**Background**

Schools that teach programming on Arduino boards want a small two-wheel robot car kit that pupils can wire, program and drive on the classroom floor. It is sold from a teaching catalogue. It is a cheap product, and cost weighs heavily in every choice. The maker builds electronics teaching kits in a small workshop. There is no budget for moulds, and one or two people do all the bench work by hand.

**Goals**

- Drive at 0.3 m/s or more on a level floor, and turn on the spot.
- Steer round obstacles and follow a dark line on a light floor.
- Cross the 3 mm edge of a play mat, forwards or backwards.
- Run for 1 hour on one 9 V battery, drawing about 2 W on average on a level floor.
- Let pupils reach every input and output pin of the controller with plug-in jumper wires, with 5 V and ground beside it.
- Give lessons a sound and a coloured light to program.
- One switch must stop the wheels, even while a USB cable or an adapter feeds the controller.
- Change the battery with one screwdriver, leaving the lesson wiring in place.

**Constraints**

- Volume: 400 kits a year.
- Size, with all wiring: at most 140 mm long, 110 mm wide and 120 mm high, to fit a storage tray.
- Mass ready to run: at most 300 g.
- Controller: Arduino Nano, 43.2 × 18 mm, two rows of 15 pins 15.24 mm apart.
- Range sensor: HC-SR04, board 45 × 20.5 mm, two cans 16 mm across, 26 mm apart and 12 mm long.
- Battery: 6LR61 block, 48.5 × 26.5 × 17.5 mm, 51.7 mm long with its clip.
- Adapter: 7 to 12 V, plug 5.5 × 2.1 mm.
- Use: indoors, dry, at room temperature.

---

**What the mat edge asks of the wheels**

The hardest moment is starting against a 3 mm edge. I take the full 300 g, or 2.94 N, shared as on a level floor, with about 70% on the two tyres: 1.03 N each. The rest rides on a third support, which drags with 0.26 N at a friction of 0.3.

A 44 mm wheel pivots over the edge with a lever of √(22² − 19²) = 11.1 mm. That takes 1.03 × 0.0111 + 0.13 × 0.019 = 0.014 N m per wheel. Level driving needs only 0.13 × 0.022 = 0.003 N m.

**Two small gearmotors on one line**

A geared stepper of the common 28 mm size would measure distance exactly, but it turns at about 15 rpm. Even a 120 mm wheel, the height limit, would then give 0.09 m/s.

I choose N20 brushed gearmotors, 75:1 at 6 V: 200 rpm unloaded, 0.015 N m steady and 0.06 N m stalled. On 44 mm wheels that is π × 0.044 × 200 / 60 = 0.46 m/s unloaded, and about 0.35 m/s at the steady torque. A 32 mm wheel would drop to 0.25 m/s there. A 65 mm wheel would need about 0.018 N m at the mat, above the steady rating.

The motors lie tail to tail, 55 mm over their faceplates. The bought wheels, ABS hubs with rubber tyres, press straight onto the 3 mm D shafts, so the gearbox bushes carry the robot. This saves separate bearings. The price is an overhang of 11.5 mm from faceplate to tyre middle.

**A shoe at the rear**

The third support stands 51 mm behind the axle. A 9.5 mm ball castor would meet a 3 mm edge at 68° from vertical and need about 0.9 × 2.5 = 2.3 N of pull. At a friction of 0.8 the tyres grip with about 1.6 N. A 20 mm ball would climb, but it is taller than the 15 mm under the body.

A printed PLA cone, rising at 20° all round, needs 0.9 × tan(20° + 17°) = 0.7 N. Its slope runs up to about 4.3 mm, so it meets the mat edge from any side. It also slides sideways when the robot turns on the spot.

**The battery close behind the axle**

The battery and its clip weigh 48 g, a fifth of the robot. It stands on edge across the body, centred 17 mm behind the axle. Laid flat it would lengthen the body by 9 mm. At the rear wall, with the motor driver in front of it, it would move the centre of gravity back by about 5 mm and put about 41% of the weight on the shoe.

As laid out, I estimate the centre of gravity at 16 mm behind the axle and 33 mm up. The shoe then carries 16/51 = 31%. It lifts when braking exceeds 9.81 × 16/33 = 4.8 m/s², so the lesson software must keep to 3 m/s². In a violent reversal the robot dips 43° until the body's front edge touches. The centre of gravity is still behind the axle there, so it falls back.

**One tub instead of plates and brackets**

Two flat decks would need spacers, motor brackets, a battery holder and a ranger bracket, each with its screws. That is bench labour we lack. A moulded tub would need a mould that 400 a year cannot repay. A filament-printed PLA tub takes all these seats in one piece.

It measures 85 × 58 × 47 mm, with 3 mm walls and a 2 mm floor, and is printed floor down. That sets the shapes: small wire windows that bridge easily, and board grooves with 45° roofs.

Each motor drops into a pocket, its shaft passing down a slot that the wheel hides. Pressing a wheel on takes about 40 N. The gearbox's lower corners carry this on about 6 mm² of plastic, or 7 MPa. One printed clamp holds both motors down.

**Power that cannot reach the wheels by the back door**

The usual L298N driver loses about 2 V, so 6 V motors would want 8 V from the battery, which a block holds for only part of its life. Its 43 × 43 mm board also exceeds the 29.5 mm left behind the battery bay. I use our own 50 × 29 mm board with a DRV8847 MOSFET bridge on a 6.5 V converter.

The battery passes the toggle switch and a 0.75 A resettable fuse, then splits through two diodes to the motors and the controller. USB and the adapter feed the controller side only, so the switch always stops the wheels.

**Where the sensors look**

The ranger stands in the nose, its cans resting in open seats in the front wall. Its pins point up, so pupils can plug it from above. A printed stirrup hooks over its top corners and is held by one screw.

Two infrared line boards, 14 × 34 mm, stand upright behind it. Flat under the floor there is no room for two: lengthwise at most 31 mm is free ahead of the battery door, and crosswise the door's front lug blocks the second. Their lenses end just under 10 mm above the floor, 16.6 mm ahead of the axle and inside the tyres' circle.

**A deck that slides out**

The Nano plugs into a 54 × 57 mm shield board. Three blocks of 3 × 8 pins bring out each signal beside 5 V and ground. The shield also carries the adapter jack, a 5 V converter and the sounder. It slides into the tub's grooves from behind, with 1 mm of board in each, up to a block in the right groove. One M3 screw head stands 0.3 mm behind it. A stick of eight coloured LEDs sits on the rear wall.

**Wires**

All sensor, light and control wires are jumpers with single plugs. The driver's six go outside the left wall and in through the windows. The supply pair is tied at the right. The right line board's wires are 120 mm long, so the deck can come out with them attached. No wire crosses a turning joint.

**Building and servicing**

Inserts and shoe go in first, then motors, clamp with line boards, driver, switch and light stick. The ranger is lowered in, the deck slid home and the jumpers plugged. Wheels and battery come last. Thirteen equal tapping screws hold what is fitted once. The battery door has two M3 screws in metal inserts, since it is opened often. The battery drops out below on its own leads.

**Check against the brief**

- **Speed:** met by calculation. Even at 5 V the unloaded speed is 0.38 m/s, and the level load of 0.003 N m leaves 0.36 m/s, against the 0.3 asked.
- **Turning on the spot:** met. Dragging the shoe round takes about 0.004 N m per wheel, and tyre scrub at most as much again, of a steady 0.015 N m.
- **Obstacles and line:** to be tested. The line sensors look only a short way ahead, and motor speed is open loop; the speed they allow must be found before release.
- **Mat edge:** to be tested, forwards with a run-up, since a standing start forwards can fail. The torque peaks near 0.015 N m, in reverse, which is the motors' steady rating. A standing start forwards shifts load to the shoe and needs tyre friction of about 0.9, while I count on only 0.8. The lesson software must therefore get a move that backs off and takes the edge at 0.3 m/s. Of the robot's 0.5 × 0.3 × 0.3² = 0.0135 J, (19/22)² or 0.010 J outlasts the bump; lifting the wheels takes 2 × 1.03 × 0.003 = 0.006 J, and the tyres still pull against the shoe's drag.
- **Average power:** met by calculation. 0.14 A × 6.5 V + 0.12 A × 5 V = 1.5 W, or about 1.9 W with converter losses, against the "about 2 W" asked. All lights at full white take it past 2 W, so the software must dim them.
- **One hour:** to be tested. I estimate 0.3 Ah usable at 0.25 A, or 1.2 hours.
- **Pins, sound, light, switch and battery change:** met: 24 signal pins for the Nano's 22, a sounder, eight coloured LEDs, a switch ahead of the motors' only supply, and two door screws.
- **Size:** met, about 121 × 96 × 104 mm with the wire loops, of 140 × 110 × 120 mm.
- **Mass:** met, estimated at 240 g of 300 g.
- **Nano, ranger, battery and adapter:** met: sockets 15.24 mm apart, 17 mm can seats, a 52.6 × 18.1 mm battery bay and a 5.5 × 2.1 mm jack for 7 to 12 V.
- **Indoor use:** met, but PLA softens in a hot car.
- **Cost and volume:** not costed. Parts, print hours and bench time for 400 kits a year must be added up.

Three weak spots remain. The shoe's screws lie under the driver board, so replacing a worn shoe means taking out deck, switch and driver; they must enter from below instead. A slack jumper loop can rub on a tyre, so the six at the left need a tie, which isn't in the model yet. A sudden reversal can draw 1.1 A for a moment, and the 0.75 A fuse must be shown to ride through it.

design.py (build123d, millimetres) builds the pieces and their assembly, and ends with product, the parts list, where each made piece names the folder of its shop programs. Its other words: bodies: what moves as one, the first standing still; joins: how the copies of a body hold; joints: a tree, each at 0 in the pose drawn; holds_by: the pair that keeps a setting, or hand, or load; rolls: how it runs on the floor; cables: drawn only; order: each copy with the way it comes from, and how far; show: about six seconds of the product at work; along: threaded on before the wire is fixed; in_place: wound, tied or threaded where it sits; yearly: how many are made in a year; spec: the ratings, loads, sizes and flows of such a product; drives: what moves each axis. Part 1 of 2:

FILE: design.py
"""Two-wheel teaching robot: a printed tub, two micro gearmotors, an ultrasonic ranger and a Nano on its shield.

x is the robot's left, y its rear, z up; the origin lies on the floor under the middle of the axle.
"""
import math

from build123d import *


SIDES = (-1, 1)  # right, left
UP = (Align.CENTER, Align.CENTER, Align.MIN)
DOWN = (Align.CENTER, Align.CENTER, Align.MAX)

# Boards, headers (2.54 mm pitch, 0.64 mm square pins) and jumper plugs
PCB = 1.6
PITCH = 2.54
PIN, PIN_OUT, PIN_TAIL, PIN_HOLE = 0.64, 6, 3, 1.0
PIN_BEND = 1.5  # from an angled header's holes to its bar
PIN_GRIP = PIN - 0.02  # a bar or a contact is this tight on its pin
PORT_ROWS = 8
BARS = {"Port": (3, PORT_ROWS), "ISP": (2, 3), "Bus": (1, 4), "Power": (1, 5), "Input": (1, 6), "Feed": (1, 2),
        "Module": (1, 3)}  # pins across and along
SOCKET_W, SOCKET_H = 2.5, 8.5
PLUG_W, PLUG_L, CONTACT_W, CONTACT_L = 2.5, 14, 1.6, 11
WIRE = 1.4

# Tapping screws 2.2 x 6.5 for what is fitted once; M3 x 5 in heat-set inserts for the battery door and the shield's stop
SCREW_D, SCREW_L, SCREW_HEAD = 2.2, 6.5, 4.2
PILOT, PILOT_DEEP, SCREW_CLEAR, BOSS = 1.7, 5.6, 2.6, 5.6
M3, M3_L, M3_CLEAR, INSERT_D, INSERT_L = 3, 5, 3.6, 4, 4
CAP_HEAD, CAP_KEY = 5.5, 2.5  # ISO 4762

# Stock wheel for the N20 gearmotor; z is the axle and points outward from the tyre's middle
WHEEL_D, WHEEL_W, TRACK = 44, 18, 78
AXLE = WHEEL_D / 2
TYRE_MOUTH, TYRE_CROWN, TYRE_SHOULDER = 30.5, 0.3, 2.5
TYRE_WALL, TYRE_STRETCH = 2.7, 1.2
GROOVES, GROOVE_W, GROOVE_DEEP, GROOVE_WAVE, GROOVE_RUNOUT, GROOVE_RIB, GROOVE_PHASE = 18, 2.5, 1.1, 1.4, 0.4, 0.8, 14
HUB_D, HUB_FACE = 29.5, 6
DISH_D, DISH_DEEP, EYE_D, SLIT_W, SLIT_R = 22.4, 0.6, 7.2, 1, 6.8
HUB_BACK, HUB_WALL, HUB_DISC, BAND_D, BAND_W = -8, 1.5, 2, 31.5, 9
HUB_BOSS, HUB_NOSE, HUB_RIBS, HUB_RIB, HUB_RIB_END, HUB_ROOT = 6.4, -9, 6, 0.9, -2, 0.5
BORE_PLAY, BORE_STEP, CRUSH, CRUSH_R, CRUSH_L = 0.05, 0.5, 0.04, 0.25, 2.5  # about 40 N push it on
DRAFT = 1

# Tub
TUB_W, FRONT, REAR, BOTTOM, RIM = 58, -25, 60, 15, 62
WALL, CORNER, BED_CHAMFER, RIM_ROUND = 3, 5, 0.4, 0.6
FLOOR, REAR_TOP, GATE_W, GATE_SILL = 17, 55.5, 15, 48.5  # top of the floor and of the rear wall, and the gate in that wall
INSIDE = TUB_W / 2 - WALL
WINDOWS, WINDOW_FIRST, WINDOW_PITCH, WINDOW_W, WINDOW_H, SILL = 6, 35.4, 7.2, 4.2, 4, 49.5
WINDOW_Y = [WINDOW_FIRST - k * WINDOW_PITCH for k in range(WINDOWS)]
NOSE_WINDOW_Y, NOSE_WINDOW_W, NOSE_WINDOW_H = -17.7, 4.5, 5.5
SEAT_R, SEAT_SADDLE, NOTCH_W, NOTCH_H = 8.5, 41, 11.2, 5.4
RAIL_DEEP, RAIL_END, RAIL_MOUTH, RAIL_TIP = 1.3, -20, 4, 1  # the grooves that the shield slides in, and the bevel at their mouth
PLAY, SLIDE, RIB, LEAD_IN = 0.2, 0.3, 1.6, 0.5

# Micro gearmotor N20: 12 x 10 faceplate with two M1.6 holes, 3 mm D shaft
MOTOR_W, MOTOR_H, GEARBOX_L, CAN_L, CAP_L, TAG_L, TAGS_APART = 12, 10, 9, 15, 1.2, 2, 7
SHAFT_D, SHAFT_FLAT, SHAFT_L, BUSH_D, BUSH_H, FACE_HOLES, GEAR_PLATE = 3, 2.5, 10, 3.9, 0.6, 9, 0.8
BEAD_L, BEAD_W, BEAD_DEEP, BEADS_APART, BEAD_AT = 5, 0.7, 0.2, 4, 6  # pressed into the can's flats
MOTOR_FACE, MOTOR_LIFT = 27.5, 10.4  # a motor goes in over the other's tail, then drops
MOTOR_TOP = AXLE + MOTOR_H / 2
POCKET = MOTOR_W / 2 + PLAY
CRADLE_X = 6

# Motor clamp and line modules
CLAMP_T, TAB_X, TAB_W, TAB_L, LEAD_NOTCH = 2, 18, 8, 1.3, (8.6, 11)
CLAMP_SCREWS = [(side * 18.2, -9.8) for side in SIDES]
LINE_W, LINE_L, LINE_X, LINE_FACE, LINE_Z = 14, 34, 8, -13, 36.5
LINE_HOLE, LINE_HEADER, MODULE_HOLE = (0, -3.5), (0, 8), 3
EYES = [(side * 2.6, -15.2) for side in SIDES]  # emitter, receiver: T-1 cases, bent to look past the board's end
EYE_CASE, EYE_L, EYE_REACH, EYE_RISE, EYE_HOLE = 3, 5.3, 6.35, 2, 0.9
EYE_Y = LINE_FACE - PCB - EYE_RISE  # the modules face forward, to look as far ahead of the axle as the tub allows

# Battery 6LR61 with its snap clip, on edge across the tub
BATTERY_W, BATTERY_D, BATTERY_CASE, BATTERY_H, BATTERY_TOTAL = 26.5, 17.5, 46.2, 48.5, 51.7
STUDS_APART, STUD_D, STUD_SOCKET, CLIP_L, CLIP_W = 12.7, 5.8, 8.6, 26, 13
BULKHEAD = POCKET + RIB
BAY_W, BAY_L, BAY_ROOF, BAY_WALL_TOP = 52.6, BATTERY_D + 2 * SLIDE, 46.5, 32
BAY_ENTRY, BAY_MOUTH = 53.6, 1  # it widens downward to a chamfered mouth, so that a tilted battery finds its way
BATTERY_Y = BULKHEAD + BAY_L / 2
STRAP_X, STRAP_W, HAUNCH = 14.5, 5, 4
DOOR_W, DOOR_T, DOOR_LIP, DOOR_LUG, DOOR_SCREWS = 56, 1.6, 2, 20, [(0, 0), (0, 32)]

# Sliding shoe: its sole rises at 20 degrees all round, to ride up the edge of a mat
SKID_Y, SKID_D, SKID_NECK, SKID_TIP, SKID_RAMP, SKID_EDGE = 51, 28, 18, 6, 20, 1
SKID_SCREWS = [(side * 5, 0) for side in SIDES]

# Motor driver
DRIVER_W, DRIVER_L, DRIVER_Y, DRIVER_Z = 50, 29, 42.2, 21
DRIVER_HOLES = [(a * 21.5, b * 11) for a in SIDES for b in SIDES]
TERMINALS = [(-18.5, -1, 0), (18.5, -1, 0), (-5, -9.5, -90)]  # right motor, left motor, supply
TERMINAL_PITCH, TERMINAL_FRONT, TERMINAL_BACK, TERMINAL_H, TERMINAL_ENTRY, TERMINAL_HOLE = 5, 4, 3.6, 10, 3.6, 1.3
INPUTS, FEED = (8.5, -12), (-21.6, 5.2)

# Toggle switch with an M6 x 0.75 bush, in the rear wall
SWITCH_X, SWITCH_Z, SWITCH_D, SWITCH_BUSH, SWITCH_PIVOT = 20.5, 40.5, 6, 9, 6.9
SWITCH_L, SWITCH_W, SWITCH_H, SWITCH_LEVER, SWITCH_THROW = 13.2, 7.9, 9.7, 10.5, 25
SWITCH_TAGS, SWITCH_TAG_L, NUT_AF, NUT_H, WASHER_D, WASHER_T = (-4.7, 0), 4.2, 8, 2, 10, 0.5

# Light stick on the rear wall
LIGHT_HEADER = (18.3, -4.5)
LIGHT_L, LIGHT_W, LIGHT_Z, LIGHTS, LIGHT_PITCH, LIGHT_ROW = 51, 16, 23.5, 8, 6.3, 4
LIGHT_HOLES = [(side * LIGHT_PITCH, LIGHT_HEADER[1]) for side in SIDES]
LIGHT_SLOT = (-18.3, 34, 7, 4)  # x, z, width and height of the way for its wires

# Ranger HC-SR04, pins upward
RANGER_L, RANGER_W, RANGER_Z = 45, 20.5, 46.7
RANGER_FACE = FRONT + WALL + PLAY
CANS_APART, CAN_D, CAN_H, CAN_MOUTH = 26, 16, 12, 12.8
CRYSTAL_Y, CRYSTAL_L, CRYSTAL_W, CRYSTAL_H = -7.7, 10.4, 4.2, 3.7
RANGER_PIN_Y, RANGER_PIN_BACK, RANGER_PLUG_Y = 8.4, 4.1, 10.2
GUIDE_X, GUIDE_T, GUIDE_TOP = 21.3, 3, 48.5
STIRRUP_LEG, STIRRUP_HOOK, STIRRUP_BAR = 2.2, 1.5, 16
STIRRUP_W, STIRRUP_SCREW = RANGER_L + 2 * (PLAY + STIRRUP_LEG), (0, RANGER_FACE + BOSS / 2)

# Shield, from the middle of its front edge; the bow and the two holes are those of an Arduino Uno
SHIELD_W, SHIELD_L, SHIELD_Y, SHIELD_Z = 54, 57, -4, 57.5
BOW, BOW_FROM, BOW_TO = 2.5, -21.5, 9
SHIELD_HOLES, SHIELD_HOLE = [(-19, 2.8), (8.9, 2.8)], 3.2
ANALOG, DIGITAL_LOW, DIGITAL_HIGH = (-17.4, 17.1), (18.1, 17.7), (18.1, 40.5)
ISP, BUSES, POWER = (-5.6, 9.1), [(0, 8.1), (5, 8.1)], (-24.3, 30.5)
JACK = (-18.5, 43.7)  # its centre pin's tab; takes a 5.5 x 2.1 plug
JACK_W, JACK_H, JACK_BLOCK, JACK_L, JACK_FRONT, JACK_AXIS, JACK_MOUTH, JACK_DEEP = 9, 11, 3.5, 14.5, 13.7, 6.5, 6.4, 9.5
JACK_TABS = [(0, 0, 0), (0, 6, 0), (-4.7, 3, 90)]
STOP_X, STOP_Y, STOP_SEAT = 11.5, SHIELD_Y + SHIELD_L + SLIDE + CAP_HEAD / 2, 56.5  # the screw whose head stands behind it
STOP_POST, STOP_PAD, STOP_FOOT = 8, 6.2, 49.5  # its pad lies between the rows of solder tails
SPARE, SOUNDER, SOUNDER_D, SOUNDER_H, SOUNDER_PINS = (0, 42), (0, 49.5), 12, 8.5, 7.6  # under the board

# Arduino Nano: two rows of 15 pins, 15.24 apart; USB to the rear
NANO_W, NANO_L, NANO_Y, NANO_ROWS, NANO_PINS = 18, 43.2, 36.6, 6 * PITCH, 15
NANO_ISP, NANO_MCU, NANO_RESET, NANO_LEDS, NANO_USB = -18.1, 5.2, -5.2, -11.8, 13.2
MCU, USB_W, USB_L, USB_H = 7, 7.7, 9.2, 4  # TQFP 32; mini USB B

# Cable tie round the supply pair
TIE, TIE_BUNDLE, TIE_W, TIE_T, TIE_HEAD = (-27.5, 65.5, 58.8), 4.2, 2.5, 1, (5, 4.7, 3.8)


def grid(across, along):
    """The pins of a header, about its middle."""
    return [((i - (across - 1) / 2) * PITCH, (k - (along - 1) / 2) * PITCH) for k in range(along) for i in range(across)]


def bar_pins(bar):
    return grid(*BARS[bar.split()[0]])


def shifted(points, at):
    return [(x + at[0], y + at[1]) for x, y in points]


# ---------------------------------------------------------------- printed pieces

def make_chassis():
    groove, shield_top = INSIDE + RAIL_DEEP, SHIELD_Z + PCB
    seat_z = RANGER_Z + SEAT_R - CAN_D / 2
    ranger_back = RANGER_FACE + PCB + PLAY
    with BuildPart() as chassis:
        # tub, rounded at the front
        with BuildSketch(Plane.XY.offset(BOTTOM)) as plan:
            with Locations((0, (FRONT + REAR) / 2)):
                Rectangle(TUB_W, REAR - FRONT)
            fillet(plan.vertices().group_by(Axis.Y)[0], CORNER)
        extrude(amount=RIM - BOTTOM)
        chamfer(chassis.edges().group_by(Axis.Z)[0], BED_CHAMFER)
        with BuildSketch(Plane.XY.offset(FLOOR)) as room:
            with Locations((0, (FRONT + REAR) / 2)):
                Rectangle(2 * INSIDE, REAR - FRONT - 2 * WALL)
            fillet(room.vertices().group_by(Axis.Y)[0], CORNER - WALL)
        extrude(amount=RIM, mode=Mode.SUBTRACT)
        with Locations((0, REAR, REAR_TOP)):  # the shield slides in over the rear wall
            Box(2 * INSIDE, 3 * WALL, RIM, align=UP, mode=Mode.SUBTRACT)
        with Locations((0, REAR, GATE_SILL)):  # and what hangs under it, through a gate
            Box(GATE_W, 3 * WALL, RIM, align=UP, mode=Mode.SUBTRACT)

        # seats for the ranger's cans, and the notch for its crystal
        with BuildSketch(Plane.XZ.offset(-FRONT)):
            with Locations(*[(side * CANS_APART / 2, seat_z) for side in SIDES]):
                Circle(SEAT_R)
            with Locations((0, seat_z)):
                Rectangle(CANS_APART + 2 * SEAT_R, RIM, align=(Align.CENTER, Align.MIN))
            with Locations((0, SEAT_SADDLE)):
                Rectangle(CANS_APART, RIM, align=(Align.CENTER, Align.MIN))
            with Locations((0, RANGER_Z + CRYSTAL_Y)):
                SlotOverall(NOTCH_W, NOTCH_H)
                Rectangle(NOTCH_W, NOTCH_H, align=(Align.CENTER, Align.MIN))
        extrude(amount=-WALL, mode=Mode.SUBTRACT)
        fillet(chassis.edges().group_by(Axis.Z)[-1], RIM_ROUND)

        # windows for the wires
        with BuildSketch(Plane.YZ):
            with Locations(*[(y, SILL + WINDOW_H / 2) for y in WINDOW_Y]):
                Rectangle(WINDOW_W, WINDOW_H)
            with Locations((NOSE_WINDOW_Y, SILL + NOSE_WINDOW_H / 2)):
                Rectangle(NOSE_WINDOW_W, NOSE_WINDOW_H)
        extrude(amount=TUB_W, both=True, mode=Mode.SUBTRACT)

        # grooves for the shield, roofed at 45 degrees; the rims end in a bevel that leads it in
        with BuildSketch(Plane.XZ.offset(-RAIL_END)):
            Polygon((-groove, SHIELD_Z), (groove, SHIELD_Z), (groove, shield_top), (INSIDE, shield_top + RAIL_DEEP),
                    (-INSIDE, shield_top + RAIL_DEEP), (-groove, shield_top), align=None)
        extrude(amount=RAIL_END - REAR, mode=Mode.SUBTRACT)
        with BuildSketch(Plane.XY.offset(SHIELD_Z)):
            tip = TUB_W / 2 - RAIL_TIP
            Polygon((-INSIDE, REAR - RAIL_MOUTH), (INSIDE, REAR - RAIL_MOUTH), (tip, REAR), (-tip, REAR), align=None)
        extrude(amount=RIM, mode=Mode.SUBTRACT)

        # battery bay, open downward: two walls, and two straps whose haunches stop the battery
        with Locations((0, BATTERY_Y, FLOOR)):
            Box(2 * INSIDE, BAY_L + 2 * RIB, BAY_WALL_TOP - FLOOR, align=UP)
        with BuildSketch(Plane.YZ, mode=Mode.PRIVATE) as bay:
            with Locations((BATTERY_Y, BOTTOM)):
                Rectangle(BAY_L, BAY_ROOF - BOTTOM, align=(Align.CENTER, Align.MIN))
            chamfer(bay.vertices().group_by(Axis.Y)[-1], HAUNCH)
        with BuildSketch(Plane.YZ, mode=Mode.PRIVATE) as strap:
            with Locations((BATTERY_Y, FLOOR)):
                Rectangle(BAY_L + 2 * RIB, BAY_ROOF + RIB - FLOOR, align=(Align.CENTER, Align.MIN))
            chamfer(strap.vertices().group_by(Axis.Y)[-1], HAUNCH)
        for side in SIDES:
            extrude(Pos(side * STRAP_X) * strap.sketch, amount=STRAP_W / 2, both=True)
        extrude(bay.sketch, amount=BAY_W / 2, both=True, mode=Mode.SUBTRACT)
        with BuildSketch(Plane.XZ.offset(-BATTERY_Y)):
            Polygon((0, BOTTOM), (BAY_ENTRY / 2, BOTTOM), (BAY_ENTRY / 2, BAY_WALL_TOP), (BAY_W / 2, BAY_ROOF - HAUNCH), (0, BAY_ROOF - HAUNCH), align=None)
            mirror(about=Plane.YZ)
        extrude(amount=BAY_L / 2, both=True, mode=Mode.SUBTRACT)
        chamfer(chassis.faces().sort_by(Axis.Z)[0].inner_wires().edges(), BAY_MOUTH)

        # motor pockets
        with Locations(*[(side * (CRADLE_X + INSIDE) / 2, 0, FLOOR) for side in SIDES]):
            Box(INSIDE - CRADLE_X, 2 * BULKHEAD, MOTOR_TOP - FLOOR, align=UP)
        with Locations(*[(x, y, FLOOR) for x, y in CLAMP_SCREWS]):
            Cylinder(BOSS / 2, MOTOR_TOP - FLOOR, align=UP)
        with BuildSketch(Plane.YZ):  # the can's cradle: the gearbox's corners bear on its end
            with Locations((0, AXLE)):
                Circle(POCKET)
                Rectangle(2 * POCKET, MOTOR_H, mode=Mode.INTERSECT)
                Rectangle(2 * POCKET, MOTOR_H / 2, align=(Align.CENTER, Align.MIN))
            Polygon((-POCKET, MOTOR_TOP - LEAD_IN), (POCKET, MOTOR_TOP - LEAD_IN), (POCKET, MOTOR_TOP), (-POCKET - LEAD_IN, MOTOR_TOP), align=None)
        extrude(amount=INSIDE, both=True, mode=Mode.SUBTRACT)
        recess_top, shoulder = MOTOR_TOP + MOTOR_LIFT + PLAY, MOTOR_FACE - GEARBOX_L - PLAY
        with BuildSketch(Plane.XZ):  # the gearbox's pocket, and its way down the wall
            Polygon((shoulder, AXLE - MOTOR_H / 2), (MOTOR_FACE, AXLE - MOTOR_H / 2), (MOTOR_FACE, recess_top),
                    (INSIDE, recess_top + MOTOR_FACE - INSIDE), (shoulder, recess_top), align=None)
            mirror(about=Plane.YZ)
        extrude(amount=POCKET, both=True, mode=Mode.SUBTRACT)
        with BuildSketch(Plane.YZ.offset(INSIDE)) as shaft_slot:
            SlotCenterPoint((0, AXLE + MOTOR_LIFT / 2), (0, AXLE), BUSH_D + 2 * PLAY)
        extrude(amount=WALL, mode=Mode.SUBTRACT)
        extrude(mirror(shaft_slot.sketch, Plane.YZ, mode=Mode.PRIVATE), amount=WALL, dir=(-1, 0, 0), mode=Mode.SUBTRACT)
        with Locations(*[(side * TAB_X, POCKET, MOTOR_TOP) for side in SIDES]):
            Box(TAB_W + 2 * SLIDE, 2 * RIB, CLAMP_T + SLIDE, align=UP, mode=Mode.SUBTRACT)

        # the line modules' windows, and the floor's holes for inserts and screws
        with Locations((*DOOR_SCREWS[0], FLOOR)):  # it fits between the motors' tails
            Box(2 * (MOTOR_FACE - GEARBOX_L - CAN_L - SLIDE), 2 * BULKHEAD, BOTTOM + INSERT_L - FLOOR, align=UP)
        with Locations((*DOOR_SCREWS[1], FLOOR)):
            Box(2 * INSERT_D, 10, BOTTOM + INSERT_L - FLOOR, align=UP)
        with BuildSketch(Plane.XY.offset(BOTTOM)):
            with Locations(*[(side * LINE_X, EYE_Y - TAB_L / 2) for side in SIDES]):
                RectangleRounded(10, 6.4, 1.5)
            with Locations(*DOOR_SCREWS):
                Circle(INSERT_D / 2)
            with Locations(*shifted(SKID_SCREWS, (0, SKID_Y)), STIRRUP_SCREW):
                Circle(SCREW_CLEAR / 2)
        extrude(amount=DRIVER_Z - BOTTOM, mode=Mode.SUBTRACT)

        # guides for the ranger and its stirrup
        with Locations(*[(side * (GUIDE_X + INSIDE) / 2, FRONT + WALL, FLOOR) for side in SIDES]):
            Box(INSIDE - GUIDE_X, ranger_back + GUIDE_T - FRONT - WALL, GUIDE_TOP - FLOOR, align=(Align.CENTER, Align.MIN, Align.MIN))
        with Locations((0, RANGER_FACE + PCB / 2, FLOOR)):
            Box(STIRRUP_W + 2 * SLIDE, PCB + 2 * PLAY, RIM, align=UP, mode=Mode.SUBTRACT)

        # the shield's stops: a block in the right groove, and a post for the screw behind it
        with Locations((-(INSIDE + groove) / 2, SHIELD_Y + BOW - PLAY / 2 - RIB, SHIELD_Z)):
            Box(RAIL_DEEP, 2 * RIB, PCB + RAIL_DEEP, align=UP)
        with BuildSketch(Plane.YZ.offset(STOP_X)):
            face, wall = STOP_Y - STOP_POST / 2, REAR - WALL
            Polygon((face, REAR_TOP), (face, STOP_FOOT), (wall, STOP_FOOT - wall + face), (wall, REAR_TOP), align=None)
        extrude(amount=STOP_POST / 2, both=True)
        with Locations((STOP_X, STOP_Y, STOP_SEAT)):
            Cylinder(STOP_PAD / 2, STOP_SEAT - REAR_TOP, align=DOWN)
            Cylinder(INSERT_D / 2, M3_L + 1, align=DOWN, mode=Mode.SUBTRACT)

        # bosses for the driver and the light stick
        with Locations(*[(x, DRIVER_Y + y, FLOOR) for x, y in DRIVER_HOLES]):
            Cylinder(BOSS / 2, DRIVER_Z - FLOOR, align=UP)
        with Locations(*[(x, REAR - WALL, FLOOR) for x, y in LIGHT_HOLES]):
            Box(BOSS, 2 * WALL, DRIVER_Z - FLOOR, align=UP)
        with Locations(*[(x, y, MOTOR_TOP) for x, y in CLAMP_SCREWS], *[(x, DRIVER_Y + y, DRIVER_Z) for x, y in DRIVER_HOLES]):
            Cylinder(PILOT / 2, PILOT_DEEP - 0.2, align=DOWN, mode=Mode.SUBTRACT)

        # rear wall: switch, and the light stick's wires, pins and screws
        with BuildSketch(Plane.XZ.offset(-REAR)):
            with Locations((SWITCH_X, SWITCH_Z)):
                Circle(SWITCH_D / 2 + PLAY)
            with Locations(LIGHT_SLOT[:2]):
                RectangleRounded(*LIGHT_SLOT[2:], 1)
            with Locations((-LIGHT_HEADER[0], LIGHT_Z + LIGHT_HEADER[1])):
                Rectangle(3 * PITCH + 0.4, 2.6)
        extrude(amount=WALL, mode=Mode.SUBTRACT)
        with BuildSketch(Plane.XZ.offset(-REAR)):
            with Locations(*[(x, LIGHT_Z + y) for x, y in LIGHT_HOLES]):
                Circle(PILOT / 2)
        extrude(amount=2 * WALL, mode=Mode.SUBTRACT)
    return chassis.part


def make_motor_clamp():  # covers both gear trains and carries the line modules
    half, screw_z = INSIDE - SLIDE, LINE_Z + LINE_HOLE[1] - MOTOR_TOP
    with BuildPart() as clamp:
        with BuildSketch():
            with Locations((0, (LINE_FACE + POCKET - PLAY) / 2)):
                Rectangle(2 * half, POCKET - PLAY - LINE_FACE)
            with Locations((0, LINE_FACE)):  # nose between the two modules
                Rectangle(2 * LINE_X - LINE_W - 2 * PLAY, 2 * PCB)
            with Locations(*[(side * TAB_X, POCKET) for side in SIDES]):
                RectangleRounded(TAB_W, 2 * TAB_L, 0.6)
            with Locations((0, POCKET)):  # way for the motor leads
                RectangleRounded(LEAD_NOTCH[0], 2 * LEAD_NOTCH[1], 1.5, mode=Mode.SUBTRACT)
            with Locations(*CLAMP_SCREWS):
                Circle(SCREW_CLEAR / 2, mode=Mode.SUBTRACT)
        extrude(amount=CLAMP_T)
        chamfer(clamp.edges().filter_by(Axis.X).group_by(Axis.Y)[-1], LEAD_IN)  # the tabs
        with Locations(*[(side * LINE_X, LINE_FACE, 0) for side in SIDES]):
            Box(BOSS, PILOT_DEEP + 1, screw_z + BOSS / 2, align=(Align.CENTER, Align.MIN, Align.MIN))
        with BuildSketch(Plane.XZ.offset(-LINE_FACE)):
            with Locations(*[(side * LINE_X, screw_z) for side in SIDES]):
                Circle(PILOT / 2)
        extrude(amount=-PILOT_DEEP, mode=Mode.SUBTRACT)
    return clamp.part


def make_skid():
    with BuildPart() as skid:
        with BuildSketch(Plane.XZ) as half:
            with BuildLine():
                tip = JernArc((0, 0), (1, 0), SKID_TIP, SKID_RAMP)
                sole = PolarLine(tip @ 1, SKID_D / 2 - (tip @ 1).X, SKID_RAMP, length_mode=LengthMode.HORIZONTAL)
                Polyline(sole @ 1, (SKID_NECK / 2, BOTTOM), (0, BOTTOM), (0, 0))
            make_face()
            fillet(half.vertices().sort_by(Axis.X)[-1], SKID_EDGE)
        revolve(axis=Axis.Z)
        with Locations(*[(x, y, BOTTOM) for x, y in SKID_SCREWS]):
            Hole(PILOT / 2, PILOT_DEEP)
    return skid.part


def make_battery_door():  # it lies under z = 0; its pad fills the floor's opening and carries the battery
    with BuildPart() as door:
        with BuildSketch() as plan:
            with Locations((0, BATTERY_Y)):
                Rectangle(DOOR_W, BAY_L + 2 * DOOR_LIP)
            SlotCenterPoint((0, (DOOR_SCREWS[0][1] + DOOR_SCREWS[1][1]) / 2), (0, DOOR_SCREWS[1][1] - DOOR_LUG / 4), DOOR_LUG)
            fillet([v for v in plan.vertices() if abs(v.X) > DOOR_LUG / 2], DOOR_LIP)
            with Locations(*DOOR_SCREWS):
                Circle(M3_CLEAR / 2, mode=Mode.SUBTRACT)
        extrude(amount=-DOOR_T)
        with BuildSketch():
            with Locations((0, BATTERY_Y)):
                RectangleRounded(DOOR_W - 2 * DOOR_LIP, BAY_L - 2 * SLIDE, 1)
        extrude(amount=FLOOR - BOTTOM)
    return door.part


def make_ranger_stirrup():  # it hooks over the ranger's top corners; its front is z = 0 and its foot y = 0
    high = RANGER_Z + RANGER_W / 2 + SLIDE - FLOOR
    with BuildPart() as stirrup:
        with BuildSketch() as frame:
            Rectangle(STIRRUP_W, high + STIRRUP_LEG, align=(Align.CENTER, Align.MIN))
            with Locations((0, STIRRUP_BAR)):
                Rectangle(STIRRUP_W - 2 * STIRRUP_LEG, high - STIRRUP_BAR, align=(Align.CENTER, Align.MIN), mode=Mode.SUBTRACT)
                Rectangle(RANGER_L - 2 * STIRRUP_HOOK, high, align=(Align.CENTER, Align.MIN), mode=Mode.SUBTRACT)
            fillet(frame.vertices().group_by(Axis.Y)[1], 3)
            chamfer([v for v in frame.vertices() if abs(abs(v.X) - STIRRUP_W / 2) < 0.01], LEAD_IN)
        extrude(amount=PCB)
        Box(BOSS, PILOT_DEEP + 2, BOSS, align=(Align.CENTER, Align.MIN, Align.MIN))
        with Locations(Location((0, 0, BOSS / 2), (-90, 0, 0))):
            Cylinder(PILOT / 2, PILOT_DEEP, align=UP, mode=Mode.SUBTRACT)
    return stirrup.part


# ---------------------------------------------------------------- bought: wheels

def shaft_section(more=0.0):
    """The gearmotor's D shaft, flat toward +y."""
    with BuildSketch() as section:
        Circle((SHAFT_D + more) / 2)
        with Locations((0, SHAFT_FLAT - SHAFT_D / 2 + more / 2)):
            Rectangle(2 * SHAFT_D, SHAFT_D, align=(Align.CENTER, Align.MIN), mode=Mode.SUBTRACT)
    return section.sketch


HUB_GRIP = MOTOR_FACE + SHAFT_L - TRACK / 2  # the step in the bore that the shaft's end meets


def make_hub():
    lean = math.tan(math.radians(DRAFT))
    seat, band, under, dish = HUB_D / 2, BAND_W / 2, HUB_FACE - HUB_DISC, HUB_FACE - DISH_DEEP
    mouth = seat - HUB_WALL + 0.2
    with BuildPart() as hub:
        with BuildSketch(Plane.XZ):
            with BuildLine():
                # face with its dish, tyre seat and band
                Polyline((0, HUB_NOSE), (0, HUB_FACE), (EYE_D / 2, HUB_FACE), (EYE_D / 2 + DISH_DEEP, dish), (DISH_D / 2 - DISH_DEEP, dish), (DISH_D / 2, HUB_FACE),
                         (seat - 0.3, HUB_FACE), (seat - (HUB_FACE - band) * lean, HUB_FACE - 0.3), (seat, band + 0.3), (seat + 0.3, band), (BAND_D / 2 - 0.4, band),
                         (BAND_D / 2 - BAND_W * lean, band - 0.4), (BAND_D / 2, -band), (seat + 0.3, -band), (seat, -band - 0.3),
                         (seat - (-band - HUB_BACK) * lean, HUB_BACK), (mouth, HUB_BACK))
                # the hollow between rim and boss
                Polyline((mouth, HUB_BACK), (mouth - (under - HUB_BACK) * lean, under), (HUB_BOSS / 2 + (under - HUB_NOSE) * lean, under),
                         (HUB_BOSS / 2, HUB_NOSE), (0, HUB_NOSE))
            make_face()
        revolve(axis=Axis.Z)
        with BuildPart(mode=Mode.PRIVATE) as rib:
            with BuildSketch(Plane.YZ.offset(HUB_BOSS / 2 - 0.5)):
                root = HUB_RIB / 2 + (under - HUB_RIB_END) * lean
                Polygon((-root, under + 0.5), (-HUB_RIB / 2, HUB_RIB_END), (HUB_RIB / 2, HUB_RIB_END), (root, under + 0.5), align=None)
            extrude(amount=seat - HUB_BOSS / 2)
        with PolarLocations(0, HUB_RIBS):
            add(rib.part)
        fillet([edge for edge in hub.edges() if HUB_RIB_END + 1 < edge.center().Z < under + 0.01 and (edge @ 0.5).cross(Vector(0, 0, 1)).length < seat - 1], HUB_ROOT)
        # bore for the 3 mm D shaft: its end crushes four short ribs, and stops at a step
        extrude(Pos(0, 0, HUB_NOSE) * shaft_section(BORE_PLAY), amount=HUB_GRIP - CRUSH_L - HUB_NOSE, mode=Mode.SUBTRACT)
        with BuildSketch(Plane.XY.offset(HUB_GRIP - CRUSH_L)):
            add(shaft_section(BORE_PLAY))
            with PolarLocations(SHAFT_D / 2 - CRUSH + CRUSH_R, 2, start_angle=215, angular_range=220):
                Circle(CRUSH_R, mode=Mode.SUBTRACT)
            with Locations(*[(side * 0.6, SHAFT_FLAT - SHAFT_D / 2 - CRUSH + CRUSH_R) for side in SIDES]):
                Circle(CRUSH_R, mode=Mode.SUBTRACT)
        extrude(amount=CRUSH_L, mode=Mode.SUBTRACT)
        loft([Pos(0, 0, HUB_GRIP) * shaft_section(-2 * BORE_STEP), Pos(0, 0, HUB_FACE) * shaft_section(0.35)], mode=Mode.SUBTRACT)
        loft([Pos(0, 0, HUB_NOSE) * shaft_section(0.8), Pos(0, 0, HUB_NOSE + 0.7) * shaft_section(-3 * CRUSH)], mode=Mode.SUBTRACT)
        with Locations((0, 0, HUB_FACE)):
            Box(SLIT_W, SLIT_R, HUB_DISC, align=(Align.CENTER, Align.MAX, Align.MAX), mode=Mode.SUBTRACT)
    return hub.part


def make_tyre():
    r, half, bead, band = WHEEL_D / 2, WHEEL_W / 2, (HUB_D - TYRE_STRETCH) / 2, BAND_W / 2
    with BuildPart(mode=Mode.PRIVATE) as groove:  # one S-shaped groove, broken by the middle rib
        with BuildSketch(Plane.YZ.offset(bead)):
            with BuildLine():
                for edge in (-GROOVE_W / 2, GROOVE_W / 2):
                    for side in SIDES:
                        ThreePointArc((edge, 0), (edge + side * GROOVE_WAVE, side * (half + 1) / 2), (edge + side * GROOVE_RUNOUT, side * (half + 0.5)))
                for side in SIDES:
                    Line((side * GROOVE_RUNOUT - GROOVE_W / 2, side * (half + 0.5)), (side * GROOVE_RUNOUT + GROOVE_W / 2, side * (half + 0.5)))
            make_face()
        extrude(amount=r - bead + 1, dir=(1, 0, 0))
        with BuildSketch(Plane.XZ) as carcass:
            sole = r - GROOVE_DEEP
            Polygon((0, -half - 1), (sole - 3, -half - 1), (sole - 0.4, 3 - half), (sole, -GROOVE_RIB / 2), (r + 2, -GROOVE_RIB / 2), (r + 2, GROOVE_RIB / 2),
                    (sole, GROOVE_RIB / 2), (sole - 0.4, half - 3), (sole - 3, half + 1), (0, half + 1), align=None)
            fillet([v for v in carcass.vertices() if abs(v.X - sole + 0.4) < 0.01], 5)
        revolve(axis=Axis.Z, mode=Mode.SUBTRACT)
    with BuildPart() as tyre:
        with BuildSketch(Plane.XZ) as section:
            with BuildLine():
                ThreePointArc((r - 2 * TYRE_CROWN, -half), (r, 0), (r - 2 * TYRE_CROWN, half))
                Polyline((r - 2 * TYRE_CROWN, half), (TYRE_MOUTH / 2, half), (bead, HUB_FACE), (bead, band), (BAND_D / 2 + 0.1, band),
                         (r - TYRE_WALL - 2, half - TYRE_WALL), (r - TYRE_WALL - 0.3, half - TYRE_WALL - 0.6), (r - TYRE_WALL, 0),
                         (r - TYRE_WALL - 0.3, TYRE_WALL + 0.6 - half), (r - TYRE_WALL - 2, TYRE_WALL - half), (BAND_D / 2 + 0.1, -band),
                         (bead, -band), (bead, -HUB_FACE), (TYRE_MOUTH / 2, -half), (r - 2 * TYRE_CROWN, -half))
            make_face()
            fillet([v for v in section.vertices() if abs(v.X - r + 2 * TYRE_CROWN) < 0.01], TYRE_SHOULDER)
            fillet([v for v in section.vertices() if abs(v.X - TYRE_MOUTH / 2) < 0.01], 0.6)
        revolve(axis=Axis.Z)
        with PolarLocations(0, GROOVES, start_angle=-90 - GROOVE_PHASE):
            add(groove.part, mode=Mode.SUBTRACT)
    return tyre.part


# ---------------------------------------------------------------- circuit boards

SHIELD_HEADERS = {"Port bar-1": ANALOG, "Port bar-2": DIGITAL_LOW, "Port bar-3": DIGITAL_HIGH, "ISP bar-1": ISP,
                  "Bus bar-1": BUSES[0], "Bus bar-2": BUSES[1], "Power bar-1": POWER}
SOCKETS = [(side * NANO_ROWS / 2, NANO_Y) for side in SIDES]
SHIELD_OUTLINE = [(-SHIELD_W / 2, SHIELD_L), (-SHIELD_W / 2, BOW), (BOW_FROM - BOW, BOW), (BOW_FROM, 0), (BOW_TO + BOW, 0),
                  (BOW_TO + 2 * BOW, BOW), (SHIELD_W / 2, BOW), (SHIELD_W / 2, SHIELD_L)]
POST_NOTCH, POST_FRONT = [STOP_X + side * (STOP_POST / 2 + LEAD_IN) for side in SIDES], STOP_Y - STOP_POST / 2 - LEAD_IN - DRIVER_Y
DRIVER_OUTLINE = [(-DRIVER_W / 2, DRIVER_L / 2), (-DRIVER_W / 2, -DRIVER_L / 2), (DRIVER_W / 2, -DRIVER_L / 2), (DRIVER_W / 2, DRIVER_L / 2),
                  (POST_NOTCH[1], DRIVER_L / 2), (POST_NOTCH[1], POST_FRONT + 1), (POST_NOTCH[1] - 1, POST_FRONT),  # it passes the stop's post
                  (POST_NOTCH[0] + 1, POST_FRONT), (POST_NOTCH[0], POST_FRONT + 1), (POST_NOTCH[0], DRIVER_L / 2)]


def make_shield_board():
    with BuildPart() as board:
        with BuildSketch():
            Polygon(*SHIELD_OUTLINE, align=None)
            with Locations(*SHIELD_HOLES):
                Circle(SHIELD_HOLE / 2, mode=Mode.SUBTRACT)
            with Locations(*[p for bar, at in SHIELD_HEADERS.items() for p in shifted(bar_pins(bar), at)], *shifted(grid(3, 1), SPARE),
                           *[p for at in SOCKETS for p in shifted(grid(1, NANO_PINS), at)],
                           *shifted([(side * SOUNDER_PINS / 2, 0) for side in SIDES], SOUNDER)):
                Circle(PIN_HOLE / 2, mode=Mode.SUBTRACT)
            with Locations(*[Location((JACK[0] + x, JACK[1] + y), turn) for x, y, turn in JACK_TABS]):
                SlotOverall(3, PIN_HOLE, mode=Mode.SUBTRACT)
        extrude(amount=PCB)
    return board.part


def make_driver_board():
    with BuildPart() as board:
        with BuildSketch():
            Polygon(*DRIVER_OUTLINE, align=None)
            with Locations(*DRIVER_HOLES):
                Circle(SCREW_CLEAR / 2, mode=Mode.SUBTRACT)
            with Locations(*shifted(grid(6, 1), INPUTS), *shifted(grid(1, 2), FEED)):
                Circle(PIN_HOLE / 2, mode=Mode.SUBTRACT)
            with Locations(*[Location((x, y), turn) for x, y, turn in TERMINALS]):
                with GridLocations(TERMINAL_PITCH, 0, 2, 1):
                    Circle(TERMINAL_HOLE / 2, mode=Mode.SUBTRACT)
        extrude(amount=PCB)
    return board.part


def make_line_board():
    with BuildPart() as board:
        with BuildSketch():
            Rectangle(LINE_W, LINE_L)
            with Locations(LINE_HOLE):
                Circle(MODULE_HOLE / 2, mode=Mode.SUBTRACT)
            with Locations(*shifted(grid(3, 1), LINE_HEADER)):
                Circle(PIN_HOLE / 2, mode=Mode.SUBTRACT)
            with Locations(*[p for at in EYES for p in shifted(grid(2, 1), at)]):
                Circle(EYE_HOLE / 2, mode=Mode.SUBTRACT)
        extrude(amount=PCB)
    return board.part


def make_light_board():
    with BuildPart() as board:
        with BuildSketch():
            Rectangle(LIGHT_L, LIGHT_W)
            with Locations(*LIGHT_HOLES):
                Circle(SCREW_CLEAR / 2, mode=Mode.SUBTRACT)
            with Locations(*shifted(grid(3, 1), LIGHT_HEADER)):
                Circle(PIN_HOLE / 2, mode=Mode.SUBTRACT)
        extrude(amount=PCB)
    return board.part


# ---------------------------------------------------------------- bought: gearmotor (faceplate on z = 0, shaft toward +z)

GEAR_PINS = [(-2.6, 1.7), (2.6, -1.7)]


def can_section():
    with BuildSketch() as section:
        Circle(MOTOR_W / 2)
        Rectangle(MOTOR_W, MOTOR_H, mode=Mode.INTERSECT)
    return section.sketch


def toothed(radius, teeth):
    with BuildSketch() as wheel:
        Circle(radius - 0.35)
        with PolarLocations(radius - 0.25, teeth):
            Rectangle(0.5, 0.3)
    return wheel.sketch


def make_motor_gearbox():
    with BuildPart() as gearbox:
        with BuildSketch(*[Plane.XY.offset(z) for z in (0, -5.2, GEAR_PLATE - GEARBOX_L)]):
            RectangleRounded(MOTOR_W, MOTOR_H, 0.6)
        extrude(amount=-GEAR_PLATE)
        with Locations((-4.3, -3.3), (4.3, 3.3)):  # posts
            Cylinder(1.2, GEARBOX_L, align=DOWN)
        Cylinder(BUSH_D / 2, BUSH_H, align=UP)
        with Locations((0, 0, BUSH_H)):
            Cylinder(SHAFT_D / 2 + 0.02, 4, align=DOWN, mode=Mode.SUBTRACT)
        with GridLocations(FACE_HOLES, 0, 2, 1):
            Cylinder(0.8, GEAR_PLATE, align=DOWN, mode=Mode.SUBTRACT)
    return gearbox.part


def make_motor_gears():
    with BuildPart() as gears:
        for x, y in GEAR_PINS:
            extrude(Pos(x, y, -3.2) * toothed(2.9, 24), amount=-0.9)
            extrude(Pos(x, y, -4.1) * toothed(1.4, 11), amount=-1.1)
            extrude(Pos(x, y, -6) * toothed(1.4, 11), amount=-1.2)
            extrude(Pos(x, y, -7.2) * toothed(2.9, 24), amount=-0.8)
    return gears.part


def make_motor_shaft():
    with BuildPart() as shaft:
        extrude(Pos(0, 0, BUSH_H + 0.2) * shaft_section(), amount=SHAFT_L - BUSH_H - 0.2)
        chamfer(shaft.edges().group_by(Axis.Z)[-1], 0.25)
        with Locations((0, 0, BUSH_H + 0.2)):
            Cylinder(SHAFT_D / 2, 3, align=DOWN)
        extrude(Pos(0, 0, -GEAR_PLATE - 0.05) * toothed(3.5, 28), amount=-2)  # last gear
    return shaft.part


def make_motor_can():
    with BuildPart() as can:
        extrude(Pos(0, 0, -GEARBOX_L) * can_section(), amount=CAP_L - CAN_L)
        with BuildSketch(*[Plane.XZ.offset(side * MOTOR_H / 2) for side in SIDES]):
            with Locations(*[(side * BEADS_APART / 2, -GEARBOX_L - BEAD_AT) for side in SIDES]):
                SlotOverall(BEAD_L, BEAD_W, rotation=90)
        extrude(amount=BEAD_DEEP, both=True, mode=Mode.SUBTRACT)
    return can.part


def make_motor_cap():
    with BuildPart() as cap:
        extrude(Pos(0, 0, -GEARBOX_L - CAN_L) * can_section(), amount=CAP_L)
        with Locations((0, 0, -GEARBOX_L - CAN_L)):
            Cylinder(2.5, 1.2, align=DOWN)
    return cap.part


def make_motor_tag():
    with BuildPart() as tag:
        Box(0.3, 1.5, TAG_L, align=DOWN)
    return tag.part


# ---------------------------------------------------------------- bought: battery and switch

def make_battery():
    with BuildPart() as battery:
        with BuildSketch():
            RectangleRounded(BATTERY_W, BATTERY_D, 2.2)
        extrude(amount=BATTERY_CASE)
        chamfer(battery.edges().group_by(Axis.Z)[0] + battery.edges().group_by(Axis.Z)[-1], 0.5)
    return battery.part


def make_battery_terminals():
    with BuildPart() as terminals:
        with BuildSketch(Plane.XY.offset(BATTERY_CASE)):
            with Locations((STUDS_APART / 2, 0)):
                Circle(STUD_D / 2)
            with Locations((-STUDS_APART / 2, 0)):
                RegularPolygon(STUD_SOCKET / 2, 6)
                Circle(STUD_D / 2, mode=Mode.SUBTRACT)
        extrude(amount=BATTERY_H - BATTERY_CASE)
    return terminals.part


def make_battery_clip():
    with BuildPart() as clip:
        with BuildSketch(Plane.XY.offset(BATTERY_CASE)):
            RectangleRounded(CLIP_L, CLIP_W, 4)
        extrude(amount=BATTERY_TOTAL - BATTERY_CASE)
        fillet(clip.edges().group_by(Axis.Z)[-1], 1.2)
        add(make_battery_terminals(), mode=Mode.SUBTRACT)
    return clip.part


def make_switch_bush():
    with BuildPart() as bush:
        Box(SWITCH_L, SWITCH_W, 0.6, align=DOWN)
        Cylinder(SWITCH_D / 2, SWITCH_BUSH, align=UP)
        chamfer(bush.edges().group_by(Axis.Z)[-1], 0.4)
        with Locations((0, 0, SWITCH_PIVOT - 2.4)):
            Cylinder(2.2, SWITCH_BUSH, align=UP, mode=Mode.SUBTRACT)
    return bush.part


def make_switch_case():
    with BuildPart() as case:
        with Locations((0, 0, -0.6)):
            Box(SWITCH_L - 0.4, SWITCH_W - 0.4, SWITCH_H - 0.6, align=DOWN)
        chamfer(case.edges().group_by(Axis.Z)[0], 0.5)
    return case.part


def make_switch_lever():
    reach = SWITCH_BUSH - SWITCH_PIVOT + SWITCH_LEVER - 1.5
    with BuildPart() as lever:
        with Locations(Location((0, 0, SWITCH_PIVOT), (0, -SWITCH_THROW / 2, 0))):
            Sphere(2.16)
            Cone(1, 1.5, reach, align=UP)
            with Locations((0, 0, reach)):
                Sphere(1.5)
    return lever.part


def make_switch_terminal():
    with BuildPart() as terminal:
        Box(0.8, 2, SWITCH_TAG_L, align=DOWN)
    return terminal.part


def make_switch_washer():
    with BuildPart() as washer:
        with BuildSketch():
            Circle(WASHER_D / 2)
            Circle(SWITCH_D / 2 + 0.1, mode=Mode.SUBTRACT)
            with PolarLocations(SWITCH_D / 2, 12):
                Rectangle(1.8, 0.7, mode=Mode.SUBTRACT)
        extrude(amount=WASHER_T)
    return washer.part


def make_switch_nut():
    with BuildPart() as nut:
        with BuildSketch():
            RegularPolygon(NUT_AF / 2, 6, major_radius=False)
            Circle(SWITCH_D / 2, mode=Mode.SUBTRACT)
        extrude(amount=NUT_H)
    return nut.part


# ---------------------------------------------------------------- bought: headers, sockets and plugs (the board's top is z = 0)

def header_bar(across, along):
    with BuildPart() as bar:
        with BuildSketch() as plan:
            Rectangle(across * PITCH, along * PITCH)
            with Locations(*[(side * across * PITCH / 2, y) for side in SIDES for x, y in grid(1, along + 1)]):
                Rectangle(0.6, 0.6, rotation=45, mode=Mode.SUBTRACT)  # where the strip snaps
            with Locations(*grid(across, along)):
                Rectangle(PIN_GRIP, PIN_GRIP, mode=Mode.SUBTRACT)
        extrude(amount=PITCH)
    return bar.part


def make_header_pin():
    with BuildPart() as pin:
        with Locations((0, 0, -PIN_TAIL)):
            Box(PIN, PIN, PIN_TAIL + PITCH + PIN_OUT, align=UP)
        chamfer(pin.edges().group_by(Axis.Z)[-1], 0.15)
    return pin.part


def make_port_bar():
    return header_bar(*BARS["Port"])


def make_isp_bar():
    return header_bar(*BARS["ISP"])


def make_bus_bar():
    return header_bar(*BARS["Bus"])


def make_power_bar():
    return header_bar(*BARS["Power"])


def make_input_bar():
    return header_bar(*BARS["Input"])


def make_feed_bar():
    return header_bar(*BARS["Feed"])


def make_module_bar():
    return header_bar(*BARS["Module"])


def make_angled_pin():  # it points to +x
    with BuildPart() as pin:
        with Locations((0, 0, -PIN_TAIL)):
            Box(PIN, PIN, PIN_TAIL + PITCH / 2, align=UP)
        with Locations((-PIN / 2, 0, PITCH / 2)):
            Box(PIN / 2 + PIN_BEND + PITCH + PIN_OUT, PIN, PIN, align=(Align.MIN, Align.CENTER, Align.CENTER))
    return pin.part


def make_angled_bar():
    with BuildPart() as bar:
        with Locations((PIN_BEND + PITCH / 2, 0, PITCH / 2)):
            Box(PITCH, 3 * PITCH, PITCH)
            with Locations(*grid(1, 3)):
                Box(PITCH, PIN_GRIP, PIN_GRIP, mode=Mode.SUBTRACT)
    return bar.part


def make_socket_contacts():
    with BuildPart() as contacts:
        with Locations(*grid(1, NANO_PINS)):
            Box(CONTACT_W, CONTACT_W, SOCKET_H - 1, align=UP)
            Box(PIN, PIN, PIN_TAIL, align=DOWN)
            with Locations((0, 0, 1)):
                Box(PIN_GRIP, PIN_GRIP, SOCKET_H, align=UP, mode=Mode.SUBTRACT)
    return contacts.part


def make_socket_strip():
    with BuildPart() as strip:
        Box(SOCKET_W, NANO_PINS * PITCH, SOCKET_H, align=UP)
        with Locations(*grid(1, NANO_PINS)):
            Box(CONTACT_W, CONTACT_W, SOCKET_H - 1, align=UP, mode=Mode.SUBTRACT)
            Box(PIN_HOLE, PIN_HOLE, SOCKET_H, align=UP, mode=Mode.SUBTRACT)
    return strip.part


def make_plug_contact():  # the mouth is on z = 0, the wire leaves along +z
    with BuildPart() as contact:
        with Locations((0, 0, 0.6)):
            Box(CONTACT_W, CONTACT_W, CONTACT_L, align=UP)
        with Locations((0, -CONTACT_W / 2, 5.2)):  # the lance that the housing's latch holds
            Box(1.2, 0.7, 1.4)
        Box(PIN_GRIP, PIN_GRIP, PIN_OUT + 1, align=UP, mode=Mode.SUBTRACT)
    return contact.part


def make_plug_housing():
    with BuildPart() as housing:
        Box(PLUG_W, PLUG_W, PLUG_L, align=UP)
        Box(PIN_HOLE, PIN_HOLE, 1, align=UP, mode=Mode.SUBTRACT)
        with Locations((0, 0, 0.6)):
            Box(CONTACT_W, CONTACT_W, PLUG_L, align=UP, mode=Mode.SUBTRACT)
        with Locations((0, -PLUG_W / 2, 5.2)):  # latch window
            Box(CONTACT_W, PLUG_W / 2, 1.6, mode=Mode.SUBTRACT)
        with Locations(*[(side * 0.7, -PLUG_W / 2, 7.5) for side in SIDES]):
            Box(0.2, 0.5, 3, mode=Mode.SUBTRACT)
    return housing.part


def make_jack_metal():  # the plug enters from +y
    with BuildPart() as metal:
        with Locations(Location((0, JACK_FRONT - JACK_L - 0.3, JACK_AXIS), (-90, 0, 0))):
            Cylinder(1, JACK_L - 0.7, align=UP)
            Cylinder(1.6, 0.3, align=UP)  # the hollow rivet's head at the back
            Cylinder(0.7, 2, align=UP, mode=Mode.SUBTRACT)
        with Locations(*[Location((x, y, -PIN_TAIL), turn) for x, y, turn in JACK_TABS]):
            Box(2.7, 0.5, 2 * PIN_TAIL, align=UP)
    return metal.part


def make_jack_body():
    with BuildPart() as body:
        with Locations((0, JACK_FRONT - JACK_BLOCK / 2, 0)):
            Box(JACK_W, JACK_BLOCK, JACK_H, align=UP)
        with BuildSketch(Plane.XZ.offset(-JACK_FRONT)):
            Rectangle(JACK_W, JACK_AXIS, align=(Align.CENTER, Align.MIN))
            with Locations((0, JACK_AXIS)):
                Circle(JACK_H - JACK_AXIS - 0.4)
        extrude(amount=JACK_L)
        with Locations(Location((0, JACK_FRONT, JACK_AXIS), (90, 0, 0))):
            Cylinder(JACK_MOUTH / 2, JACK_DEEP, align=UP, mode=Mode.SUBTRACT)
        add(make_jack_metal(), mode=Mode.SUBTRACT)
        with Locations(Location((0, JACK_FRONT - JACK_L, JACK_AXIS), (-90, 0, 0))):
            Cylinder(1, 2, align=UP, mode=Mode.SUBTRACT)
    return body.part


def make_sounder_case():
    with BuildPart() as case:
        Cylinder(SOUNDER_D / 2, SOUNDER_H, align=UP)
        chamfer(case.edges().group_by(Axis.Z)[-1], 0.4)
        with Locations((0, 0, SOUNDER_H)):
            Cylinder(1, 3, align=DOWN, mode=Mode.SUBTRACT)
    return case.part


def make_sounder_pins():
    with BuildPart() as pins:
        with GridLocations(SOUNDER_PINS, 0, 2, 1):
            Cylinder(0.4, PIN_TAIL, align=DOWN)
    return pins.part


# ---------------------------------------------------------------- bought: parts of the driver and the line modules

def make_terminal_clamp():  # the wire enters from -y
    with BuildPart() as clamp:
        with Locations((0, 0, 1.2)):
            Box(3.8, 4.8, 5.2, align=UP)
            Cylinder(0.55, PIN_TAIL + 1.2, align=DOWN)
        with Locations((0, 0, 6.4)):  # screw head
            Cylinder(1.8, 2.4, align=UP)
        with Locations((0, 0, 8.8)):
            Box(4, 0.6, 1.4, mode=Mode.SUBTRACT)
        with Locations((0, -1.6, TERMINAL_ENTRY)):
            Box(3, 4.8, 3.2, mode=Mode.SUBTRACT)
    return clamp.part

def make_terminal_housing():
    with BuildPart() as housing:
        with BuildSketch(Plane.YZ):
            Polygon((-TERMINAL_FRONT, 0), (TERMINAL_BACK, 0), (TERMINAL_BACK, 6.4), (TERMINAL_BACK - 0.4, TERMINAL_H),
                    (1.4 - TERMINAL_FRONT, TERMINAL_H), (-TERMINAL_FRONT, 6.4), align=None)
        extrude(amount=TERMINAL_PITCH, both=True)
        with GridLocations(TERMINAL_PITCH, 0, 2, 1):
            with Locations((0, 2.4, 1.2)):
                Box(3.8, 7, 5.2, align=(Align.CENTER, Align.MAX, Align.MIN), mode=Mode.SUBTRACT)
            with Locations((0, 0, 6)):
                Cylinder(1.9, TERMINAL_H, align=UP, mode=Mode.SUBTRACT)
            Cylinder(0.55, 3, mode=Mode.SUBTRACT)
    return housing.part


def infrared_case():  # looks along -y
    with BuildPart() as case:
        with Locations(Location((0, -EYE_REACH, EYE_RISE), (90, 0, 0))):
            Cylinder(EYE_CASE / 2 + 0.4, 1, align=UP)
            Cylinder(EYE_CASE / 2, EYE_L, align=UP)
        fillet(case.edges().group_by(Axis.Y)[0], EYE_CASE / 2 - 0.1)
        with Locations(*grid(2, 1)):
            with Locations((0, 0, -PIN_TAIL)):
                Box(0.5, 0.5, PIN_TAIL + EYE_RISE, align=UP)
            with Locations((0, 0.25, EYE_RISE)):
                Box(0.5, EYE_REACH + 0.5, 0.5, align=(Align.CENTER, Align.MAX, Align.CENTER))
    return case.part


def make_infrared_emitter():
    return infrared_case()


def make_infrared_receiver():
    return infrared_case()


# ---------------------------------------------------------------- bought: Nano (the board's underside is z = 0)

NANO_PADS = [p for side in SIDES for p in shifted(grid(1, NANO_PINS), (side * NANO_ROWS / 2, 0))]
NANO_ISP_PADS = shifted(grid(3, 2), (0, NANO_ISP))


def make_nano_board():
    with BuildPart() as board:
        with BuildSketch():
            RectangleRounded(NANO_W, NANO_L, 0.5)
            with GridLocations(NANO_ROWS, (NANO_PINS + 1) * PITCH, 2, 2):
                Circle(0.85, mode=Mode.SUBTRACT)
            with Locations(*NANO_PADS, *NANO_ISP_PADS):
                Rectangle(PIN, PIN, mode=Mode.SUBTRACT)
        extrude(amount=PCB)
    return board.part


def make_nano_bars():
    with BuildPart() as bars:
        with Locations(*[(side * NANO_ROWS / 2, 0, -PITCH) for side in SIDES]):
            add(header_bar(1, NANO_PINS))
        with Locations(Location((0, NANO_ISP, PCB), 90)):
            add(header_bar(2, 3))
    return bars.part


def make_nano_pins():
    with BuildPart(mode=Mode.PRIVATE) as pin:
        with Locations((0, 0, PCB)):
            Cone(0.9, 0.5, 0.8, align=UP)  # solder
        with Locations((0, 0, PCB + 1.3)):
            Box(PIN, PIN, 1.3 + PCB + PITCH + PIN_OUT, align=DOWN)
    with BuildPart() as pins:
        with Locations(*NANO_PADS):
            add(pin.part)
        with Locations(Location((0, NANO_ISP, PCB), 90)):
            with Locations(*grid(2, 3)):
                add(make_header_pin())
    return pins.part


def make_nano_chips():
    with BuildPart() as chips:
        with Locations(Location((0, NANO_MCU, PCB), 45)):
            Box(MCU, MCU, 1.2, align=UP)
        chamfer(chips.edges().group_by(Axis.Z)[-1], 0.2)
        with Locations(*[(x, NANO_LEDS + 2.4, PCB) for x in (-4.4, -1.5, 1.5, 4.4)]):  # resistors
            Box(1.6, 0.8, 0.5, align=UP)
        with Locations((0, NANO_RESET, PCB)):
            Box(6, 3.5, 1.4, align=UP)
        with Locations((0, NANO_USB + 0.5, PCB + USB_H / 2)):  # the USB socket's insert
            Box(USB_W - 0.8, 3, USB_H - 0.8, align=(Align.CENTER, Align.MIN, Align.CENTER))
            Box(5, USB_L - 1.5, 1.2, align=(Align.CENTER, Align.MIN, Align.CENTER))
        with Locations((0, 8)):  # serial bridge
            Box(3.9, 9.9, 1.6, align=DOWN)
        with Locations((0, -10)):  # 5 V regulator
            Box(6.5, 3.5, 1.6, align=DOWN)
    return chips.part


def make_nano_metal():
    with BuildPart() as metal:
        with Locations((0, NANO_USB, PCB)):  # USB shell
            Box(USB_W, USB_L, USB_H, align=(Align.CENTER, Align.MIN, Align.MIN))
        fillet(metal.edges().filter_by(Axis.Y).group_by(Axis.Z)[-1], 0.6)
        with Locations((0, NANO_USB, PCB + USB_H / 2)):
            Box(USB_W - 0.8, 2 * USB_L, USB_H - 0.8, mode=Mode.SUBTRACT)
        with Locations((0, NANO_USB + 1.6, PCB + USB_H)):
            Box(4.6, 0.8, 1, mode=Mode.SUBTRACT)
        with Locations(*[(side * 1.8, NANO_USB + 5.5, PCB + USB_H) for side in SIDES]):
            Box(0.6, 3.4, 1, mode=Mode.SUBTRACT)
        with Locations(*[(side * (USB_W / 2 + 0.5), NANO_USB + y, PCB) for side in SIDES for y in (1.6, 6.6)]):  # its feet
            Box(1.4, 1.8, 0.4, align=UP)
        with Locations(*[(0.8 * k, NANO_USB - 0.6, PCB) for k in range(-2, 3)]):
            Box(0.35, 1, 0.5, align=UP)
        with Locations(Location((0, NANO_MCU, PCB), 45)):  # the controller's leads
            with PolarLocations(MCU / 2 + 0.5, 4):
                with GridLocations(0, 0.8, 1, 8):
                    Box(1, 0.35, 0.6, align=UP)
        with Locations((0, NANO_RESET, PCB + 1.4)):  # the reset button's cover
            Box(6, 3.5, 0.3, align=UP)
        with Locations(Location((4.3, NANO_RESET + 5.2, PCB), 45)):  # resonator
            Box(3.2, 1.3, 0.9, align=UP)
    return metal.part


def make_nano_lamps():
    with BuildPart() as lamps:
        with Locations(*[(x, NANO_LEDS, PCB) for x in (-4.4, -1.5, 1.5, 4.4)]):
            Box(2, 1.25, 0.8, align=UP)
        with BuildSketch(Plane.XY.offset(PCB + 1.7)):  # reset button
            with Locations((0, NANO_RESET)):
                SlotOverall(3, 1.4)
        extrude(amount=0.8)
    return lamps.part


# ---------------------------------------------------------------- bought: ranger (the board's front is z = 0, the pins point to +y)

RANGER_PADS = shifted(grid(4, 1), (0, RANGER_PIN_Y))


def make_ranger_board():
    with BuildPart() as board:
        with BuildSketch():
            Rectangle(RANGER_L, RANGER_W)
            with GridLocations(RANGER_L - 4, RANGER_W - 3.5, 2, 2):
                Circle(0.9, mode=Mode.SUBTRACT)
            with Locations(*RANGER_PADS):
                Rectangle(PIN, PIN, mode=Mode.SUBTRACT)
        extrude(amount=-PCB)
    return board.part


def make_ranger_can():
    with BuildPart() as can:
        Cylinder(CAN_D / 2, CAN_H, align=UP)
        fillet(can.edges().group_by(Axis.Z)[-1], 0.5)
        with Locations((0, 0, 4)):
            Cylinder(CAN_MOUTH / 2, CAN_H, align=UP, mode=Mode.SUBTRACT)
            Cone(1, 3.4, 5, align=UP)  # the horn on the piezo plate
    return can.part


def make_ranger_mesh():
    with BuildPart() as mesh:
        with BuildSketch(Plane.XY.offset(CAN_H - 0.8)):
            Circle(CAN_MOUTH / 2)
            with Locations(*[p for p in HexLocations(0.45, 17, 15).locations if p.position.length < CAN_MOUTH / 2 - 0.5]):
                Rectangle(0.4, 0.4, mode=Mode.SUBTRACT)
        extrude(amount=0.3)
    return mesh.part


def make_ranger_pins():
    with BuildPart() as pins:
        with Locations(*RANGER_PADS):
            Cone(0.9, 0.5, 0.9, align=UP)  # solder
            with Locations((0, 0, 1.6)):
                Box(PIN, PIN, 1.6 + RANGER_PIN_BACK, align=DOWN)
            with Locations((0, -PIN / 2, -RANGER_PIN_BACK)):
                Box(PIN, RANGER_PLUG_Y + PIN_OUT - RANGER_PIN_Y, PIN, align=(Align.CENTER, Align.MIN, Align.CENTER))
    return pins.part


def make_ranger_chips():
    with BuildPart() as chips:
        with Locations((0, RANGER_PIN_Y, -PCB)):
            Box(4 * PITCH, PITCH, 2, align=DOWN)
        with Locations((-14.5, 0, -PCB), (0, 0, -PCB)):
            Box(8.7, 3.9, 1.5, align=DOWN)
        with Locations((18, 0, -PCB)):
            Box(3.9, 9.9, 1.5, align=DOWN)
        with Locations(*[(side * 7.5, 0, -PCB) for side in SIDES]):
            with GridLocations(0, 2.2, 1, 6):
                Box(1.6, 0.8, 0.5, align=DOWN)
        add(make_ranger_pins(), mode=Mode.SUBTRACT)
    return chips.part


def make_ranger_crystal():
    with BuildPart() as crystal:
        with BuildSketch():
            with Locations((0, CRYSTAL_Y)):
                SlotOverall(CRYSTAL_L, CRYSTAL_W)
        extrude(amount=CRYSTAL_H)
        fillet(crystal.edges().group_by(Axis.Z)[-1], 0.5)
    return crystal.part
